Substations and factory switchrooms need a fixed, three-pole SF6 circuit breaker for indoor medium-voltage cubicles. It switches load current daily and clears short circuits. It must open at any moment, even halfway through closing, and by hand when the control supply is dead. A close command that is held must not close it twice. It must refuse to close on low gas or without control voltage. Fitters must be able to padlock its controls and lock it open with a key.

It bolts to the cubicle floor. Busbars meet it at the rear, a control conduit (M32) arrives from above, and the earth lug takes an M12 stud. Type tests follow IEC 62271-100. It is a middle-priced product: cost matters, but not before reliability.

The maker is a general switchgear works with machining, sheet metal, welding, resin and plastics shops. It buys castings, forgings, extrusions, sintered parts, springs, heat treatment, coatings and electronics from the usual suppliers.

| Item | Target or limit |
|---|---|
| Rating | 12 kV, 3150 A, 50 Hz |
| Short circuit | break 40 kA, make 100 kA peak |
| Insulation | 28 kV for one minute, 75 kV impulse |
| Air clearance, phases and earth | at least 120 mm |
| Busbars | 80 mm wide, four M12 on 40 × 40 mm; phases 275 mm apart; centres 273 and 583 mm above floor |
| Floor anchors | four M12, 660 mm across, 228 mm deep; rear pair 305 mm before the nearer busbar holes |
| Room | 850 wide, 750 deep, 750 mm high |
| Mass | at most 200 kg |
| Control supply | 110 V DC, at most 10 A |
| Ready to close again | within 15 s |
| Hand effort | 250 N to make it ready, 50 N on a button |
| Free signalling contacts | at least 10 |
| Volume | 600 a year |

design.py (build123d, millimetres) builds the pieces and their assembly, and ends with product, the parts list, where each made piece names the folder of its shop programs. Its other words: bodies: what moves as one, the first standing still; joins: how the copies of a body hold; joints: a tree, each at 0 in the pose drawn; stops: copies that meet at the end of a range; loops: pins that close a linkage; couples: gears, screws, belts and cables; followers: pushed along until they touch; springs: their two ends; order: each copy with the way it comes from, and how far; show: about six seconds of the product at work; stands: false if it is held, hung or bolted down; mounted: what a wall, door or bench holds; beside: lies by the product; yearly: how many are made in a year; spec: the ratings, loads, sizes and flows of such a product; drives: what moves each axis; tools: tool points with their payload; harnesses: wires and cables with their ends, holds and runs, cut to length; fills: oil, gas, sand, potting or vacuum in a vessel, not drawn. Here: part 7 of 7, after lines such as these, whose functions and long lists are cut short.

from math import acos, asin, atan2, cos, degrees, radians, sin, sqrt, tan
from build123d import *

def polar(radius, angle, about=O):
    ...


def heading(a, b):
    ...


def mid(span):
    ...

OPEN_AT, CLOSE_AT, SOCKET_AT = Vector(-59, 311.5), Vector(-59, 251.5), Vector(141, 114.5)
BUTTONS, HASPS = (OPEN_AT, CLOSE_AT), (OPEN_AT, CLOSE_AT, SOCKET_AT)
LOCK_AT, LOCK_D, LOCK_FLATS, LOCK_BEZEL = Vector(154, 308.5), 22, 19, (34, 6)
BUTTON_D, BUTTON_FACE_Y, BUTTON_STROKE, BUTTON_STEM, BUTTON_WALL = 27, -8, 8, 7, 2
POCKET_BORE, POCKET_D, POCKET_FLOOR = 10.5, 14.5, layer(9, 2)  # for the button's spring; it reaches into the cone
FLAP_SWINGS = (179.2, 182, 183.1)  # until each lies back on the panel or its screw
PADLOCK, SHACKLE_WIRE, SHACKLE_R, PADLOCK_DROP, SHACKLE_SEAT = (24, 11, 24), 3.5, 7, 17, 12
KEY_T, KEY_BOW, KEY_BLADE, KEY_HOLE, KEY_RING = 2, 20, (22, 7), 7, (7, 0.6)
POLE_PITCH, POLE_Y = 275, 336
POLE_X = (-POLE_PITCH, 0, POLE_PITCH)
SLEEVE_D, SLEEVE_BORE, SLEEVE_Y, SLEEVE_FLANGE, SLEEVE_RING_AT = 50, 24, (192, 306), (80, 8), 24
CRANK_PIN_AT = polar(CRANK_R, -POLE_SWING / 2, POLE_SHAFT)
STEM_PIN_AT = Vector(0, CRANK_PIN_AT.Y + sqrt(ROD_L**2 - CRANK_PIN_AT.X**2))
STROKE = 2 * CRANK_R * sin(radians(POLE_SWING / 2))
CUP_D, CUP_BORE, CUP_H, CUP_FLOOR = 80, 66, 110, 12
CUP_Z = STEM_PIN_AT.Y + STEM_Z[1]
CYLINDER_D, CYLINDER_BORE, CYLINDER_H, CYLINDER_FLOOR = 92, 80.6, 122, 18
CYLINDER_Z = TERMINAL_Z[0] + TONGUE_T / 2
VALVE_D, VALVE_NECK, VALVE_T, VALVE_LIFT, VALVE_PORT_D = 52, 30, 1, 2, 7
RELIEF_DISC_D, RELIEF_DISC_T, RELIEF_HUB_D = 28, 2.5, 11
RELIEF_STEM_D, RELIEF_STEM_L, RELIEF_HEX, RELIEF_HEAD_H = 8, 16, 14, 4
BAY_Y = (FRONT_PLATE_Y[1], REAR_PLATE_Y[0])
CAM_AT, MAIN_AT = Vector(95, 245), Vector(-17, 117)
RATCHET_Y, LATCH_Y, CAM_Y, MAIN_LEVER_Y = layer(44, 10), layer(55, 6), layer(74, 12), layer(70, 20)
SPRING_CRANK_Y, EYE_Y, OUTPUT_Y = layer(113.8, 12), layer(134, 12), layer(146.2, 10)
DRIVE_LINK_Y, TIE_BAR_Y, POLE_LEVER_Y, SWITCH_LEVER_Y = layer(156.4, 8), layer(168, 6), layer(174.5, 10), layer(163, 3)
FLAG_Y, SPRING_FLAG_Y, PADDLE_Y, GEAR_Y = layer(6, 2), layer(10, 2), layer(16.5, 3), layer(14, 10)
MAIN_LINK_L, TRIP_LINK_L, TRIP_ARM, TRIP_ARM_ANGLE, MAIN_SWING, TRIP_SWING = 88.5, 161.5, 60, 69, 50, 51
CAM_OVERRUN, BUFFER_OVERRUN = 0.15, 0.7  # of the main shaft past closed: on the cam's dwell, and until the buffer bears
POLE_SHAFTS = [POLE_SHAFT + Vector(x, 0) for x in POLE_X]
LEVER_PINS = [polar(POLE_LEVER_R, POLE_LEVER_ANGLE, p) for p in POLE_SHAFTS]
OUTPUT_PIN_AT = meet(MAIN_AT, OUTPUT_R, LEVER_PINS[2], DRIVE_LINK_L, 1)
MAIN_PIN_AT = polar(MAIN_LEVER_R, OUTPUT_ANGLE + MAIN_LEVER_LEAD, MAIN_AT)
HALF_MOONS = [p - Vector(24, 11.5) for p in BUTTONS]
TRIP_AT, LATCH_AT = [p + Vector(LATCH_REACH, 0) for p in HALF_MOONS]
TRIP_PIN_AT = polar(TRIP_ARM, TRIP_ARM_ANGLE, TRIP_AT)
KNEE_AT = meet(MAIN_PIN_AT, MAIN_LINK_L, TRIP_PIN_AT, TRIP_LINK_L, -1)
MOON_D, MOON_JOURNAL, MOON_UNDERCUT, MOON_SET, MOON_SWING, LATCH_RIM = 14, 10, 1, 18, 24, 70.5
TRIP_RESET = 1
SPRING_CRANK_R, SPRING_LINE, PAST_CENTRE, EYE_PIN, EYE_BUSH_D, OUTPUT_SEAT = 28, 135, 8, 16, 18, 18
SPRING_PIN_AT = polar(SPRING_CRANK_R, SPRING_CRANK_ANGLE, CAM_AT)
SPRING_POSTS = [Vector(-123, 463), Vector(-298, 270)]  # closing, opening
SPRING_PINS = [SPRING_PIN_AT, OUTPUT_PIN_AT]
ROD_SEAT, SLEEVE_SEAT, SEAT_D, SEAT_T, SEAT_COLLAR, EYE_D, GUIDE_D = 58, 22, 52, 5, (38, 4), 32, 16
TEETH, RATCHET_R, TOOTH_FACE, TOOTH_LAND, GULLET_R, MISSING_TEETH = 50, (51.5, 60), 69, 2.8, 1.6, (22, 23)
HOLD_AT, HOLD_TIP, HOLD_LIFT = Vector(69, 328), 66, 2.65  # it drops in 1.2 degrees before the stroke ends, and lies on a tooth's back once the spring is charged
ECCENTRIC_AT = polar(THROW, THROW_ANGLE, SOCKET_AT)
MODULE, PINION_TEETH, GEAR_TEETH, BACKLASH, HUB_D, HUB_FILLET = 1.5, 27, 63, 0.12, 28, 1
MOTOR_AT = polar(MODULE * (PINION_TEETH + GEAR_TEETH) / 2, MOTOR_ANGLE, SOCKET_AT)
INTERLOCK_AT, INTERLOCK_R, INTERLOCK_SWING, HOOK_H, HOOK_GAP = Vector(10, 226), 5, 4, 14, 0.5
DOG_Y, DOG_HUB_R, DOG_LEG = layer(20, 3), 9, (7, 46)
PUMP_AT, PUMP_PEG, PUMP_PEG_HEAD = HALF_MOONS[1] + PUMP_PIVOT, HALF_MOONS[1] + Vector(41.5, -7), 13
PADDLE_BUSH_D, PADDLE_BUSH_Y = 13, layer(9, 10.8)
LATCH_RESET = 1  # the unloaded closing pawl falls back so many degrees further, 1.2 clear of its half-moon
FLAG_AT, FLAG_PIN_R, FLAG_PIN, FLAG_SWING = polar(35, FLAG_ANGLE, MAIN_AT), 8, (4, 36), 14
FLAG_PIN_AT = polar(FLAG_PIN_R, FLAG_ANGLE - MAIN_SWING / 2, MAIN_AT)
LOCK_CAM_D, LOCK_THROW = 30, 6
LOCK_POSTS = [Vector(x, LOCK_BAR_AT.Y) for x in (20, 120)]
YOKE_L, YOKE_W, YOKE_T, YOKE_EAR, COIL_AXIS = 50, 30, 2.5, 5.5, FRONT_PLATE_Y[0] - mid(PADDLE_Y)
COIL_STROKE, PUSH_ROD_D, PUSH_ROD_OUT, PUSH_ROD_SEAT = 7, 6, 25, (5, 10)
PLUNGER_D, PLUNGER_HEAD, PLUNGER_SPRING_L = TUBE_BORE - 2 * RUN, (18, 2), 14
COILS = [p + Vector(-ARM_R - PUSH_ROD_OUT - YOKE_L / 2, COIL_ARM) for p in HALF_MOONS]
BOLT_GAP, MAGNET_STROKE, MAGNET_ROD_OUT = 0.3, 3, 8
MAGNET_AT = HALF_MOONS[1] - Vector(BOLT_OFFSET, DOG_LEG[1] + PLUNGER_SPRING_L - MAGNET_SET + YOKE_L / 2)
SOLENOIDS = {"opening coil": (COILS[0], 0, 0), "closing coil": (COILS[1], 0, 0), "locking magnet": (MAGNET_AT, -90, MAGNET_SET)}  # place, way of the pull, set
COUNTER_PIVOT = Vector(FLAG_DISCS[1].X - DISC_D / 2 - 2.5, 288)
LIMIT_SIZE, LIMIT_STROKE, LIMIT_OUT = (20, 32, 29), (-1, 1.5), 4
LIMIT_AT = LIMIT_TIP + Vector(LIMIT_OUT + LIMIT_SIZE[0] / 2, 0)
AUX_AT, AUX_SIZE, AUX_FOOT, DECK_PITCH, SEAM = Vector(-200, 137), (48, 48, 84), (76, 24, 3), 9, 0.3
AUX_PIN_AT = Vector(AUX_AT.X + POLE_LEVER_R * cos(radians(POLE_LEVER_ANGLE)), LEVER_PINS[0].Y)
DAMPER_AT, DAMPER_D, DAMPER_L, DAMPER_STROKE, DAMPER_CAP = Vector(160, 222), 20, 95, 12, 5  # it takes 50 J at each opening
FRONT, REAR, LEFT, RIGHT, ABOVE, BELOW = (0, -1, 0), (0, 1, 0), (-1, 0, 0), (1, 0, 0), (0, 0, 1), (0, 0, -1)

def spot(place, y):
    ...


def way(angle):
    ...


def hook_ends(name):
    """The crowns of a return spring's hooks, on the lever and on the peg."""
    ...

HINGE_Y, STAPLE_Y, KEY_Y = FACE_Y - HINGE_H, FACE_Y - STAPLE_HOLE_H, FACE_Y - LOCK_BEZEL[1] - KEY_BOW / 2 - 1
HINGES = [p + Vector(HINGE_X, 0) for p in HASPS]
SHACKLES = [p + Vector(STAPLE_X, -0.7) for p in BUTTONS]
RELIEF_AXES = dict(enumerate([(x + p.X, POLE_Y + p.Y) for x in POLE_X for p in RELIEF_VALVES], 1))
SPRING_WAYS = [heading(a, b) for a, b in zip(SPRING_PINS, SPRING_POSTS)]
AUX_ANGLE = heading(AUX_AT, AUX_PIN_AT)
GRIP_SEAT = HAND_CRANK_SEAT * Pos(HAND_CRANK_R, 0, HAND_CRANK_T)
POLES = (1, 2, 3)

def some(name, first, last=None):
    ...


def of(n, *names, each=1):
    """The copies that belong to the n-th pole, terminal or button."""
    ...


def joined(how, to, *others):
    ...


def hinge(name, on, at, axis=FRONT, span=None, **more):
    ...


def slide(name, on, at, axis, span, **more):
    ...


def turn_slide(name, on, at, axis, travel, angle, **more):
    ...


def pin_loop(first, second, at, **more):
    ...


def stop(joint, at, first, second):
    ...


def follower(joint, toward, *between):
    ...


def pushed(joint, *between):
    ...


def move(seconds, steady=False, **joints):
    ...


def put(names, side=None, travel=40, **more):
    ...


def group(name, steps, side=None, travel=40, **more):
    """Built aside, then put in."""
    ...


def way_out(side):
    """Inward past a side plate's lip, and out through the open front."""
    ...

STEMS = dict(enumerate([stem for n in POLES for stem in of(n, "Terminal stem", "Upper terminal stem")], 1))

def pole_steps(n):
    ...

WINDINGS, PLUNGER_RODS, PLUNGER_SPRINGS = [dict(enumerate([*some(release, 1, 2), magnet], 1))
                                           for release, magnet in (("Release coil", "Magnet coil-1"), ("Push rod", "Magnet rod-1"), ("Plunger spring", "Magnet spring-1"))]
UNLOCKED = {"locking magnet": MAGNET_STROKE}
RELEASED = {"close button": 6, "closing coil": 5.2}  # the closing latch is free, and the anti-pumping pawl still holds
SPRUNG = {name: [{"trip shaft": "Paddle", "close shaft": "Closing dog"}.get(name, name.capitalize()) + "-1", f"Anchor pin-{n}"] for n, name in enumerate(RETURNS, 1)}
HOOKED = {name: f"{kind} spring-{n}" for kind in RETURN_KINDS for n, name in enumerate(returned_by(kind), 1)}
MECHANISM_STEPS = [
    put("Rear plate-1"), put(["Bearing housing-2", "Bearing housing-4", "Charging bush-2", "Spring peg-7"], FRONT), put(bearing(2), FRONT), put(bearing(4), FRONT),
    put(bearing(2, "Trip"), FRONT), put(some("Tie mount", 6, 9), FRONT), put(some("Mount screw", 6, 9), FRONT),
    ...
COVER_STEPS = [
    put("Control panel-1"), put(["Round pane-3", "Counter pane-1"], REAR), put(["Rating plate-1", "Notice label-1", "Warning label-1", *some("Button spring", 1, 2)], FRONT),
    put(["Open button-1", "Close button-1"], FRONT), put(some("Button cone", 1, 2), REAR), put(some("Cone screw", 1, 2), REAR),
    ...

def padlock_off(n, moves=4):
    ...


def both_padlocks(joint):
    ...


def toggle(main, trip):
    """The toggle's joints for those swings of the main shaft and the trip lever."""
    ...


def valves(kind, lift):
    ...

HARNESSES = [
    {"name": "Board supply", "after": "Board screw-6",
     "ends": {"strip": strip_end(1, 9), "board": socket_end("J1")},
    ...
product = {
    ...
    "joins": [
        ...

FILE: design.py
        *joined("press", "Trip pin-1", *some("Trip link", 1, 2)), ["Stop pin-1", "Ratchet wheel-1", "press"], ["Crank pin-1", "Spring crank-1", "press"], ["Output pin-1", "Output crank-1", "press"],
        *joined("press", "Charging shaft-1", *some("Cross pin", 1, 2), "Claw pin-1"), ["Cross pin-3", "Motor pinion-1", "press"],
        ["Needle bearing-1", "Roller-1", "press"], *[[*of(n, "Eye bush", "Guide rod"), "press"] for n in (1, 2)],
        *[j for n in WINDINGS for j in (*joined("press", f"Plunger tube-{n}", *of(n, "Coil core", "Coil yoke")), [PLUNGER_RODS[n], f"Coil plunger-{n}", "press"],
                                        [WINDINGS[n], f"Coil bobbin-{n}", "linked"], [f"Coil wrap-{n}", WINDINGS[n], "glue"])],
        ["Closing buffer-1", "Guide rod-2", "press"], ["Trip buffer-1", "Buffer pillar-1", "press"], *[[pin, lever, "press"] for lever, pin in SPRUNG.values()],
        *joined("snap", "DIN rail-1", "Terminal strip-1", "Earth terminal-1", *some("End clamp", 1, 2)),
        ["Grommet-1", "Front plate-1", "snap"], ["Grommet-2", "Rear plate-1", "snap"],
    ],
    "joints": [
        hinge("charging shaft", "frame", spot(SOCKET_AT, BAY_Y[0]), REAR), hinge("motor", "frame", spot(MOTOR_AT, BAY_Y[0]), REAR),
        hinge("drive pawl", "charging shaft", spot(ECCENTRIC_AT, mid(RATCHET_Y)), FRONT),
        hinge("holding pawl", "frame", spot(HOLD_AT, mid(RATCHET_Y)), FRONT, (-HOLD_LIFT, 8)),
        hinge("cam shaft", "frame", spot(CAM_AT, mid(CAM_Y)), REAR, after={**UNLOCKED, **RELEASED, **toggle(MAIN_SWING + CAM_OVERRUN, 0)}),
        hinge("closing pawl", "frame", spot(LATCH_AT, mid(LATCH_Y)), REAR, (-LATCH_RESET, 6)),
        hinge("main shaft", "frame", spot(MAIN_AT, mid(CAM_Y)), FRONT, (0, MAIN_SWING + BUFFER_OVERRUN)),
        hinge("trip lever", "frame", spot(TRIP_AT, mid(CAM_Y)), REAR, (-TRIP_RESET, TRIP_SWING)),
        hinge("closing interlock", "frame", spot(INTERLOCK_AT, mid(PADDLE_Y)), REAR, (0, INTERLOCK_SWING)),
        hinge("main links", "main shaft", spot(MAIN_PIN_AT, mid(CAM_Y))), hinge("trip links", "trip lever", spot(TRIP_PIN_AT, mid(CAM_Y))),
        hinge("drive link", "main shaft", spot(OUTPUT_PIN_AT, mid(DRIVE_LINK_Y))),
        *[hinge(f"pole shaft {n}", "frame", spot(p, mid(SLEEVE_Y))) for n, p in zip(POLES, POLE_SHAFTS)],
        hinge("tie bar", "pole shaft 3", spot(LEVER_PINS[2], mid(TIE_BAR_Y))),
        *[hinge(f"tie rod {n}", f"pole shaft {n}", spot(CRANK_PIN_AT + Vector(x, 0), POLE_Y)) for n, x in zip(POLES, POLE_X)],
        *[slide(f"contact {n}", "frame", (x, POLE_Y, CUP_Z), ABOVE, (0, STROKE + 1)) for n, x in zip(POLES, POLE_X)],
        *[slide(f"refill valve {n}", "frame", (x, POLE_Y, CYLINDER_Z + CYLINDER_FLOOR), ABOVE, (0, VALVE_LIFT), holds_by="load") for n, x in zip(POLES, POLE_X)],
        *[slide(f"blast valve {n}", f"contact {n}", (x, POLE_Y, CUP_Z + CUP_FLOOR), ABOVE, (0, VALVE_LIFT), holds_by="load") for n, x in zip(POLES, POLE_X)],
        *[slide(f"relief valve {n}", "frame", (*p, CYLINDER_Z), BELOW, (0, VALVE_LIFT)) for n, p in RELIEF_AXES.items()],
        hinge("closing sleeve", "frame", spot(SPRING_POSTS[0], mid(EYE_Y))), hinge("opening sleeve", "frame", spot(SPRING_POSTS[1], mid(EYE_Y))),
        slide("closing rod", "closing sleeve", spot(SPRING_POSTS[0], mid(EYE_Y)), way(SPRING_WAYS[0] + 180), (-0.5, 2 * SPRING_CRANK_R)),
        slide("opening rod", "opening sleeve", spot(SPRING_POSTS[1], mid(EYE_Y)), way(SPRING_WAYS[1]), (0, 62.5)),
        hinge("trip shaft", "frame", spot(HALF_MOONS[0], mid(BAY_Y)), REAR, (0, MOON_SWING)),
        hinge("close shaft", "frame", spot(HALF_MOONS[1], mid(BAY_Y)), REAR, (0, MOON_SWING), after=UNLOCKED),
        hinge("closing paddle", "frame", spot(HALF_MOONS[1], mid(PADDLE_BUSH_Y)), REAR, (0, MOON_SWING), after=UNLOCKED),
        hinge("anti-pumping pawl", "closing paddle", spot(PUMP_AT, mid(DOG_Y)), FRONT, (0, 26)),
        hinge("grip", "frame", tuple(GRIP_SEAT.position), holds_by="hand"),
        slide("open button", "frame", spot(OPEN_AT, 0), REAR, (0, BUTTON_STROKE)),
        slide("close button", "frame", spot(CLOSE_AT, 0), REAR, (0, BUTTON_STROKE), after=UNLOCKED),
        slide("opening coil", "frame", spot(COILS[0], mid(PADDLE_Y)), RIGHT, (0, COIL_STROKE)),
        slide("closing coil", "frame", spot(COILS[1], mid(PADDLE_Y)), RIGHT, (0, COIL_STROKE), after=UNLOCKED),
        slide("locking magnet", "frame", spot(MAGNET_AT, mid(PADDLE_Y)), BELOW, (0, MAGNET_STROKE)),
        *[turn_slide(f"shackle {n}", "frame", spot(p - Vector(0, SHACKLE_R), STAPLE_Y), LEFT, 60, 90, about=FRONT, loose=True, after=padlock_off(n, 3))
          for n, p in zip((1, 2), SHACKLES)],
        *[turn_slide(f"padlock {n}", f"shackle {n}", spot(p - Vector(SHACKLE_R, PADLOCK_DROP), STAPLE_Y), BELOW, 5, 180, after=padlock_off(n, 1)) for n, p in zip((1, 2), SHACKLES)],
        *[hinge(f"{name} flap", "frame", spot(p, HINGE_Y), ABOVE, (0, swing), holds_by="hand", after=first)
          for name, p, swing, first in zip(("open", "close", "socket"), HINGES, FLAP_SWINGS, (padlock_off(1), padlock_off(2), {}))],
        hinge("lock", "frame", spot(LOCK_AT, 0), REAR, (0, 90), holds_by=["Lock body-1", "Lock plug-1"]),
        slide("key", "lock", spot(LOCK_AT, KEY_Y), FRONT, (0, KEY_BLADE[0] + 3), comes_out=True, after={"lock": 90}),
        slide("lock bar", "frame", spot(LOCK_POSTS[0], mid(PADDLE_Y)), LEFT, (0, LOCK_THROW)),
        hinge("position flag", "frame", spot(FLAG_AT, mid(FLAG_Y))), hinge("auxiliary switch", "frame", spot(AUX_AT, BAY_Y[1])),
        hinge("counter", "frame", spot(COUNTER_PIVOT, FLAG_Y[1]), FRONT, (0, 35)),
        slide("limit switch", "frame", spot(LIMIT_AT, mid(SPRING_FLAG_Y)), LEFT, LIMIT_STROKE),
        slide("damper", "frame", spot(DAMPER_AT, mid(TIE_BAR_Y)), LEFT, (0, DAMPER_STROKE)),
    ],
    "loops": [
        pin_loop("main links", "trip links", spot(KNEE_AT, mid(CAM_Y))), pin_loop("drive link", "pole shaft 3", spot(LEVER_PINS[2], mid(DRIVE_LINK_Y))),
        *[pin_loop("tie bar", f"pole shaft {n}", spot(p, mid(TIE_BAR_Y))) for n, p in zip((1, 2), LEVER_PINS)],
        *[pin_loop(f"tie rod {n}", f"contact {n}", (x, POLE_Y, STEM_PIN_AT.Y)) for n, x in zip(POLES, POLE_X)],
        pin_loop("closing rod", "cam shaft", spot(SPRING_PIN_AT, mid(EYE_Y))), pin_loop("opening rod", "main shaft", spot(OUTPUT_PIN_AT, mid(EYE_Y))),
        pin_loop("position flag", "main shaft", spot(FLAG_PIN_AT, mid(FLAG_Y)), type="slot", along=way(heading(FLAG_AT, FLAG_PIN_AT))),
        pin_loop("auxiliary switch", "tie bar", spot(AUX_PIN_AT, mid(SWITCH_LEVER_Y)), type="slot", along=way(AUX_ANGLE)),
    ],
    "couples": [{"follows": "motor", "drive": "charging shaft", "ratio": -GEAR_TEETH / PINION_TEETH, "between": ["Motor pinion-1", "Charging gear-1"]}],
    "followers": [
        pushed("trip links", "Roller-1", "Closing cam-1"), pushed("trip lever", "Trip lever-1", "Trip pin-1"),
        pushed("drive pawl", "Drive pawl-1", "Ratchet wheel-1"), follower("holding pawl", -1, "Holding pawl-1", "Ratchet wheel-1"),
        follower("closing pawl", -1, "Closing pawl-1", "Stop pin-1"), follower("lock bar", -1, "Lock bar-1", "Lock cam-1"),
        follower("trip shaft", -1, "Paddle-1", "Button cone-1", "Push rod-1", "Lock bar-1"), follower("closing paddle", -1, "Closing paddle-1", "Button cone-2", "Push rod-2"),
        follower("anti-pumping pawl", -1, "Anchor pin-9", "Tripping peg-1", "Lock bar-1"), follower("close shaft", -1, "Closing dog-1", "Anti-pumping pawl-1"),
        follower("closing interlock", 1, "Closing interlock-1", "Flag pin-1", "Closing paddle-1"),
        follower("counter", 1, "Counter arm-1", "Position flag-1"), follower("limit switch", 1, "Limit plunger-1", "Spring flag-1"),
        follower("damper", 1, "Damper striker-1", "Tie bar-1"),
    ],
    "stops": [
        stop("main shaft", 0, "Tie bar-1", "Stop collar-1"), stop("main shaft", MAIN_SWING + BUFFER_OVERRUN, "Closing buffer-1", "Guide sleeve-2"),
        stop("close shaft", 0, "Closing dog-1", "Spring peg-11"), stop("trip lever", TRIP_SWING, "Trip lever-1", "Trip buffer-1"),
        stop("closing pawl", -LATCH_RESET, "Closing pawl-1", "Spring peg-6"), stop("trip lever", -TRIP_RESET, "Trip lever-1", "Rear latch spacer-1"),
        stop("open flap", FLAP_SWINGS[0], "Button flap-1", "Panel screw-5"), stop("close flap", FLAP_SWINGS[1], "Button flap-2", "Control panel-1"),
        stop("socket flap", FLAP_SWINGS[2], "Socket flap-1", "Control panel-1"),
        *[stop(name, at, *of(n, piece, "Coil core")) for n, (name, (_, _, sunk)) in enumerate(SOLENOIDS.items(), 1) for at, piece in ((0, "Push rod clip"), (COIL_STROKE - sunk, "Coil plunger"))],
        *[s for n, name in ((1, "Open"), (2, "Close")) for s in (stop(f"{name.lower()} button", 0, f"Button cone-{n}", "Control panel-1"),
                                                                 stop(f"{name.lower()} button", BUTTON_STROKE, f"{name} button-1", "Control panel-1"))],
        *[s for n in POLES for s in (stop(f"refill valve {n}", 0, f"Valve plate-{2 * n - 1}", f"Puffer cylinder-{n}"), stop(f"refill valve {n}", VALVE_LIFT, f"Valve plate-{2 * n - 1}", f"Guide bush-{n}"),
                                     stop(f"blast valve {n}", 0, f"Valve plate-{2 * n}", f"Moving contact-{n}"), stop(f"blast valve {n}", VALVE_LIFT, f"Valve plate-{2 * n}", f"Stem nut-{n}"))],
        *[stop(f"relief valve {n}", at, f"Relief disc-{n}", other) for n in RELIEF_AXES for at, other in ((0, f"Puffer cylinder-{(n + 1) // 2}"), (VALVE_LIFT, f"Relief stem-{n}"))],
    ],
    "springs": [
        *[{"copy": f"{name} spring-1", "from": [f"{name.lower()} rod", spot(polar(ROD_SEAT, a, pin), mid(EYE_Y))], "to": [f"{name.lower()} sleeve", spot(polar(-SLEEVE_SEAT, a, end), mid(EYE_Y))]}
          for name, pin, end, a in zip(("Closing", "Opening"), SPRING_PINS, SPRING_POSTS, SPRING_WAYS)],
        *[{"copy": f"Button spring-{n}", "from": ["frame", spot(p, POCKET_FLOOR[0])], "to": [name, spot(p, BUTTON_FACE_Y + BUTTON_WALL)]}
          for n, name, p in zip((1, 2), ("open button", "close button"), BUTTONS)],
        *[{"copy": PLUNGER_SPRINGS[n], "from": ["frame", spot(polar(-YOKE_L / 2, angle, at), mid(PADDLE_Y))], "to": [name, spot(polar(sunk - YOKE_L / 2 - PLUNGER_SPRING_L, angle, at), mid(PADDLE_Y))]}
          for n, (name, (at, angle, sunk)) in enumerate(SOLENOIDS.items(), 1)],
        *[{"copy": f"Relief spring-{n}", "from": ["frame", (*p, CYLINDER_Z - RELIEF_STEM_L)], "to": [f"relief valve {n}", (*p, CYLINDER_Z - RELIEF_DISC_T)]} for n, p in RELIEF_AXES.items()],
        *[{"copy": copy, "from": [name, hook_ends(name)[0]], "to": ["frame", hook_ends(name)[1]]} for name, copy in HOOKED.items()],
    ],
    # Motor, 1.1 A, fused in the cubicle (harness Charging motor): terminal 34, limit switch, motor, terminal 35; terminal 36 reports the spring charged.
    # Closing coil, 2.25 A (Board supply, Coil contacts, Releases): command at terminal 9, auxiliary break contact, coil, transistor, terminal 7.
    # The transistor conducts while the gas is good; the anti-pumping relay turns it off 0.15 s into a held command, whether the breaker has closed or not.
    # Opening coil, 2.25 A (the same harnesses): command at terminal 8, break contact of the lock-out relay, auxiliary make contact, coil, terminal 7.
    # It needs no fuse or live relay of the board. The cubicle fuses both commands and supervises this circuit.
    # Pressure switches (Gas supervision): the trip supply at terminal 6, fuse F1, two loops through all poles, terminal 7.
    # The first holds the alarm relay, which reports low gas or a blown F1 at terminals 1 to 3. The second opens at too little gas, and drops the gas relay.
    # Only with both loops open and F1 whole does the lock-out relay pick up; it bars tripping, and reports at terminals 4 and 5.
    # Locking magnet, 33 mA (Locking magnet): terminal 6, its own fuse F2, gas relay, magnet, terminal 7.
    # Twelve free contacts (Signal contacts): terminals 10 to 33.
    "harnesses": HARNESSES,
    "drives": [
        {"joint": "charging shaft", "by": ["Gear motor-1", "Motor shaft-1"], "rated": 6.8, "peak": 20, "speed": 770, "brake": False},
        *[{"joint": name, "by": of(n, "Release coil", "Coil plunger"), "rated": 40, "peak": 60, "speed": 500, "brake": False} for n, name in ((1, "opening coil"), (2, "closing coil"))],
        {"joint": "locking magnet", "by": ["Magnet coil-1", "Coil plunger-3"], "rated": 3, "peak": 12, "speed": 100, "brake": False},
    ],
    "tools": [{"on": f"Moving contact-{n}", "at": (x, POLE_Y, CUP_Z + CUP_H), "payload_kg": 0} for n, x in zip(POLES, POLE_X)],
    "fills": [{"in": f"Pole case-{n}", "of": "SF6 gas", "litres": 4.5} for n in POLES],
    # Four M12 bolts hold it down. Its centre of mass lies over the webs of the feet, 118 before the ends of their tails.
    "stands": False, "mounted": ["Foot right-1", "Foot left-1"], "beside": ["Hand crank socket-1", "Hand crank arm-1", "Grip spindle-1", "Grip-1"],
    "order": [
        put("Floor-1"), put("Pole beam-1", ABOVE), put("Rear wall-1", ABOVE), put(some("Lifting lug", 1, 2), REAR),
        *group("right side", [put("Side plate right-1"), put(some("Cover nut", 4, 6), path=[(0, 10, 0), (-40, 0, 0)])], RIGHT),
        *group("left side", [put("Side plate left-1"), put(some("Cover nut", 1, 3), path=[(0, 10, 0), (40, 0, 0)])], LEFT), put("Roof-1", ABOVE, 160),
        put("Side channel right-1", RIGHT), put("Side channel left-1", LEFT),
        *group("right foot", [put("Foot right-1"), put([*some("Gusset", 1, 2), "Tail stay-1"], RIGHT, 60), put("Tail rib-1", RIGHT, 60)], BELOW), *group("left foot", [put("Foot left-1"), put([*some("Gusset", 3, 4), "Tail stay-2"], LEFT, 60), put("Tail rib-2", LEFT, 60)], BELOW),
        put(some("Foot bolt", 1, 4), ABOVE), put(some("Foot nut", 1, 4), BELOW), put("Gland-1", ABOVE), put("Gland nut-1", path=[(0, 0, -20), *way_out(1)]),
        put("Earth bolt-1", FRONT, 50), *[put(copy, REAR) for copy in ("Earth nut-1", "Earth washer-1", "Earth washer-2", "Earth nut-2")],
        *[step for n in POLES for step in (*group(f"pole {n}", pole_steps(n), REAR, 60),
                                           *[put(of(n, f"Beam {name}", each=2) + of(n, f"Pole {name}", each=3), path=[(0, -32, 0), *way_out(1 if n < 3 else -1)]) for name in ("washer", "bolt")])],
        *group("pole linkage", [put(some("Pole lever", 1, 3)), put(["Lever pin-1", "Lever pin-2", "Drive pin-1"], REAR), put("Tie bar-1", FRONT), put("Switch pin-1", FRONT),
                                put(some("Lever clip", 1, 2), ABOVE, 20), put("Link washer-1", FRONT)], path=[(0, -15, 0), (0, 0, 60), (0, -40, 0), *way_out(1)]),
        *[put(some(name, 1, 3), path=[(0, -40, 0), *way_out(1)]) for name in ("End washer", "End bolt")],
        *group("opening damper", [put("Damper block-1"), put("Damper dowel-1", REAR), put(["Damper-1", "Damper rod-1"], RIGHT, 70),
                                  put("Damper nut-1", RIGHT, 60), put("Damper striker-1", LEFT), put("Stop collar-1", LEFT, 70)], FRONT, 200),
        put(some("Wall bolt", 1, 2), REAR, 25),
        put(some("Tie mount", 12, 18), ABOVE), put(some("Mount screw", 12, 18), ABOVE),
        *group("mechanism", MECHANISM_STEPS, FRONT, 220), put(some("Wall bolt", 3, 4), REAR, 300), put(some("Wall bolt", 5, 6), path=[(0, 22, 0), (0, 0, 620)]),
        put("Wall bolt-7", path=[(0, 22, 0), (-100, 0, 0)]), put("Lever clip-3", ABOVE, 20),
        put("Lock washer-1", FRONT), put("Earth screw-1", FRONT),
        *group("cover", COVER_STEPS, FRONT, 60), put(some("Cover screw", 1, 6), FRONT),
        put("Key-1", FRONT), put("Key-2", FRONT), put("Key ring-1", in_place="opened"),
        *[step for n in (1, 2) for step in (put(of(n, "Shackle"), turn={"at": spot(SHACKLES[n - 1] - Vector(0, SHACKLE_R), STAPLE_Y), "axis": FRONT, "angle": 90}, path=[(-18, 0, 0), (0, -30, 0)]),
                                            put(of(n, "Padlock"), path=[(0, 0, -SHACKLE_SEAT - 1), (0, -40, 0)]))],
        *group("hand crank", [put("Hand crank arm-1"), put("Hand crank socket-1", REAR), put(["Grip spindle-1", "Grip-1"], FRONT)], REAR, 400),
    ],
    "show": [
        move(0.2, **both_padlocks("padlock {}.slide")), move(0.3, **both_padlocks("padlock {}.turn")),
        move(0.2, **both_padlocks("shackle {}.turn")), move(0.3, **both_padlocks("shackle {}.slide")),
        move(0.5, **{f"{name} flap": 120 for name in ("open", "close", "socket")}),
        # with control voltage and gas, the magnet frees the closing shaft
        move(0.2, **UNLOCKED),
        # closing; the anti-pumping pawl trips while the command is still held
        move(0.3, **RELEASED),
        *[move(0.15, True, **{"cam shaft": cam}, **toggle(main, 0), **valves("refill", VALVE_LIFT))
          for cam, main in ((60, 23.5), (90, 39.2), (120, 47.4), (145, MAIN_SWING + CAM_OVERRUN))],
        move(0.1, True, **{"cam shaft": 180 - PAST_CENTRE, "close button": BUTTON_STROKE, "closing coil": COIL_STROKE}, **valves("refill", 0)),
        move(0.2, **{"close button": 0, "closing coil": 0}),
        # the motor starts to recharge, one tooth a turn
        move(1.6, True, **{"charging shaft": 4 * 360, "cam shaft": 180 - PAST_CENTRE + 4 * 360 / TEETH}),
        # tripping
        move(0.3, **{"open button": BUTTON_STROKE, "opening coil": COIL_STROKE}),
        *[move(0.2, True, **toggle(*pose), **valves("blast", VALVE_LIFT)) for pose in ((48, 14), (39.5, 28), (24, 40), (0, TRIP_SWING))],
        # the key locks it open, and only then comes out
        move(0.5, lock=90, **valves("blast", 0)), move(0.3, key=KEY_BLADE[0] + 3, **{"open button": 0, "opening coil": 0}),
    ],
    "spec": {
        "volts": 12000, "amps": 3150, "hz": 50, "ka": 40, "bil_kv": 75, "watts_lost": 450, "cooling": "AN", "grams": 186000,
        "size": [758, 657, 668],  # without the hand crank
        "work": [{"drive": "main shaft", "by": "spring", "out": "contact 2", "travel": 60}],
        # the gas above the air's pressure, and the side force on the middle pole's terminals at 100 kA peak
        "loads": [*[{"in": f"Pole case-{n}", "bar": 2.8} for n in POLES], *[{"on": STEMS[n], "newtons": 2900, "way": RIGHT} for n in (3, 4)]],
        "mates": [*[[f"Terminal pad-{n}", "bar end 80"] for n in (1, 4, 5, 8, 9, 12)], ["Roof-1", "gland hole M32"], ["Gland-1", "gland M32"],
                  ["DIN rail-1", "DIN rail"], ["Terminal strip-1", "DIN foot"], ["Earth bolt-1", "stud M12"]],
        "swap": {"pull": FRONT, "grip": "Side channel right-1", "release": "bolts", "live": False, "tools": True},
    },
}
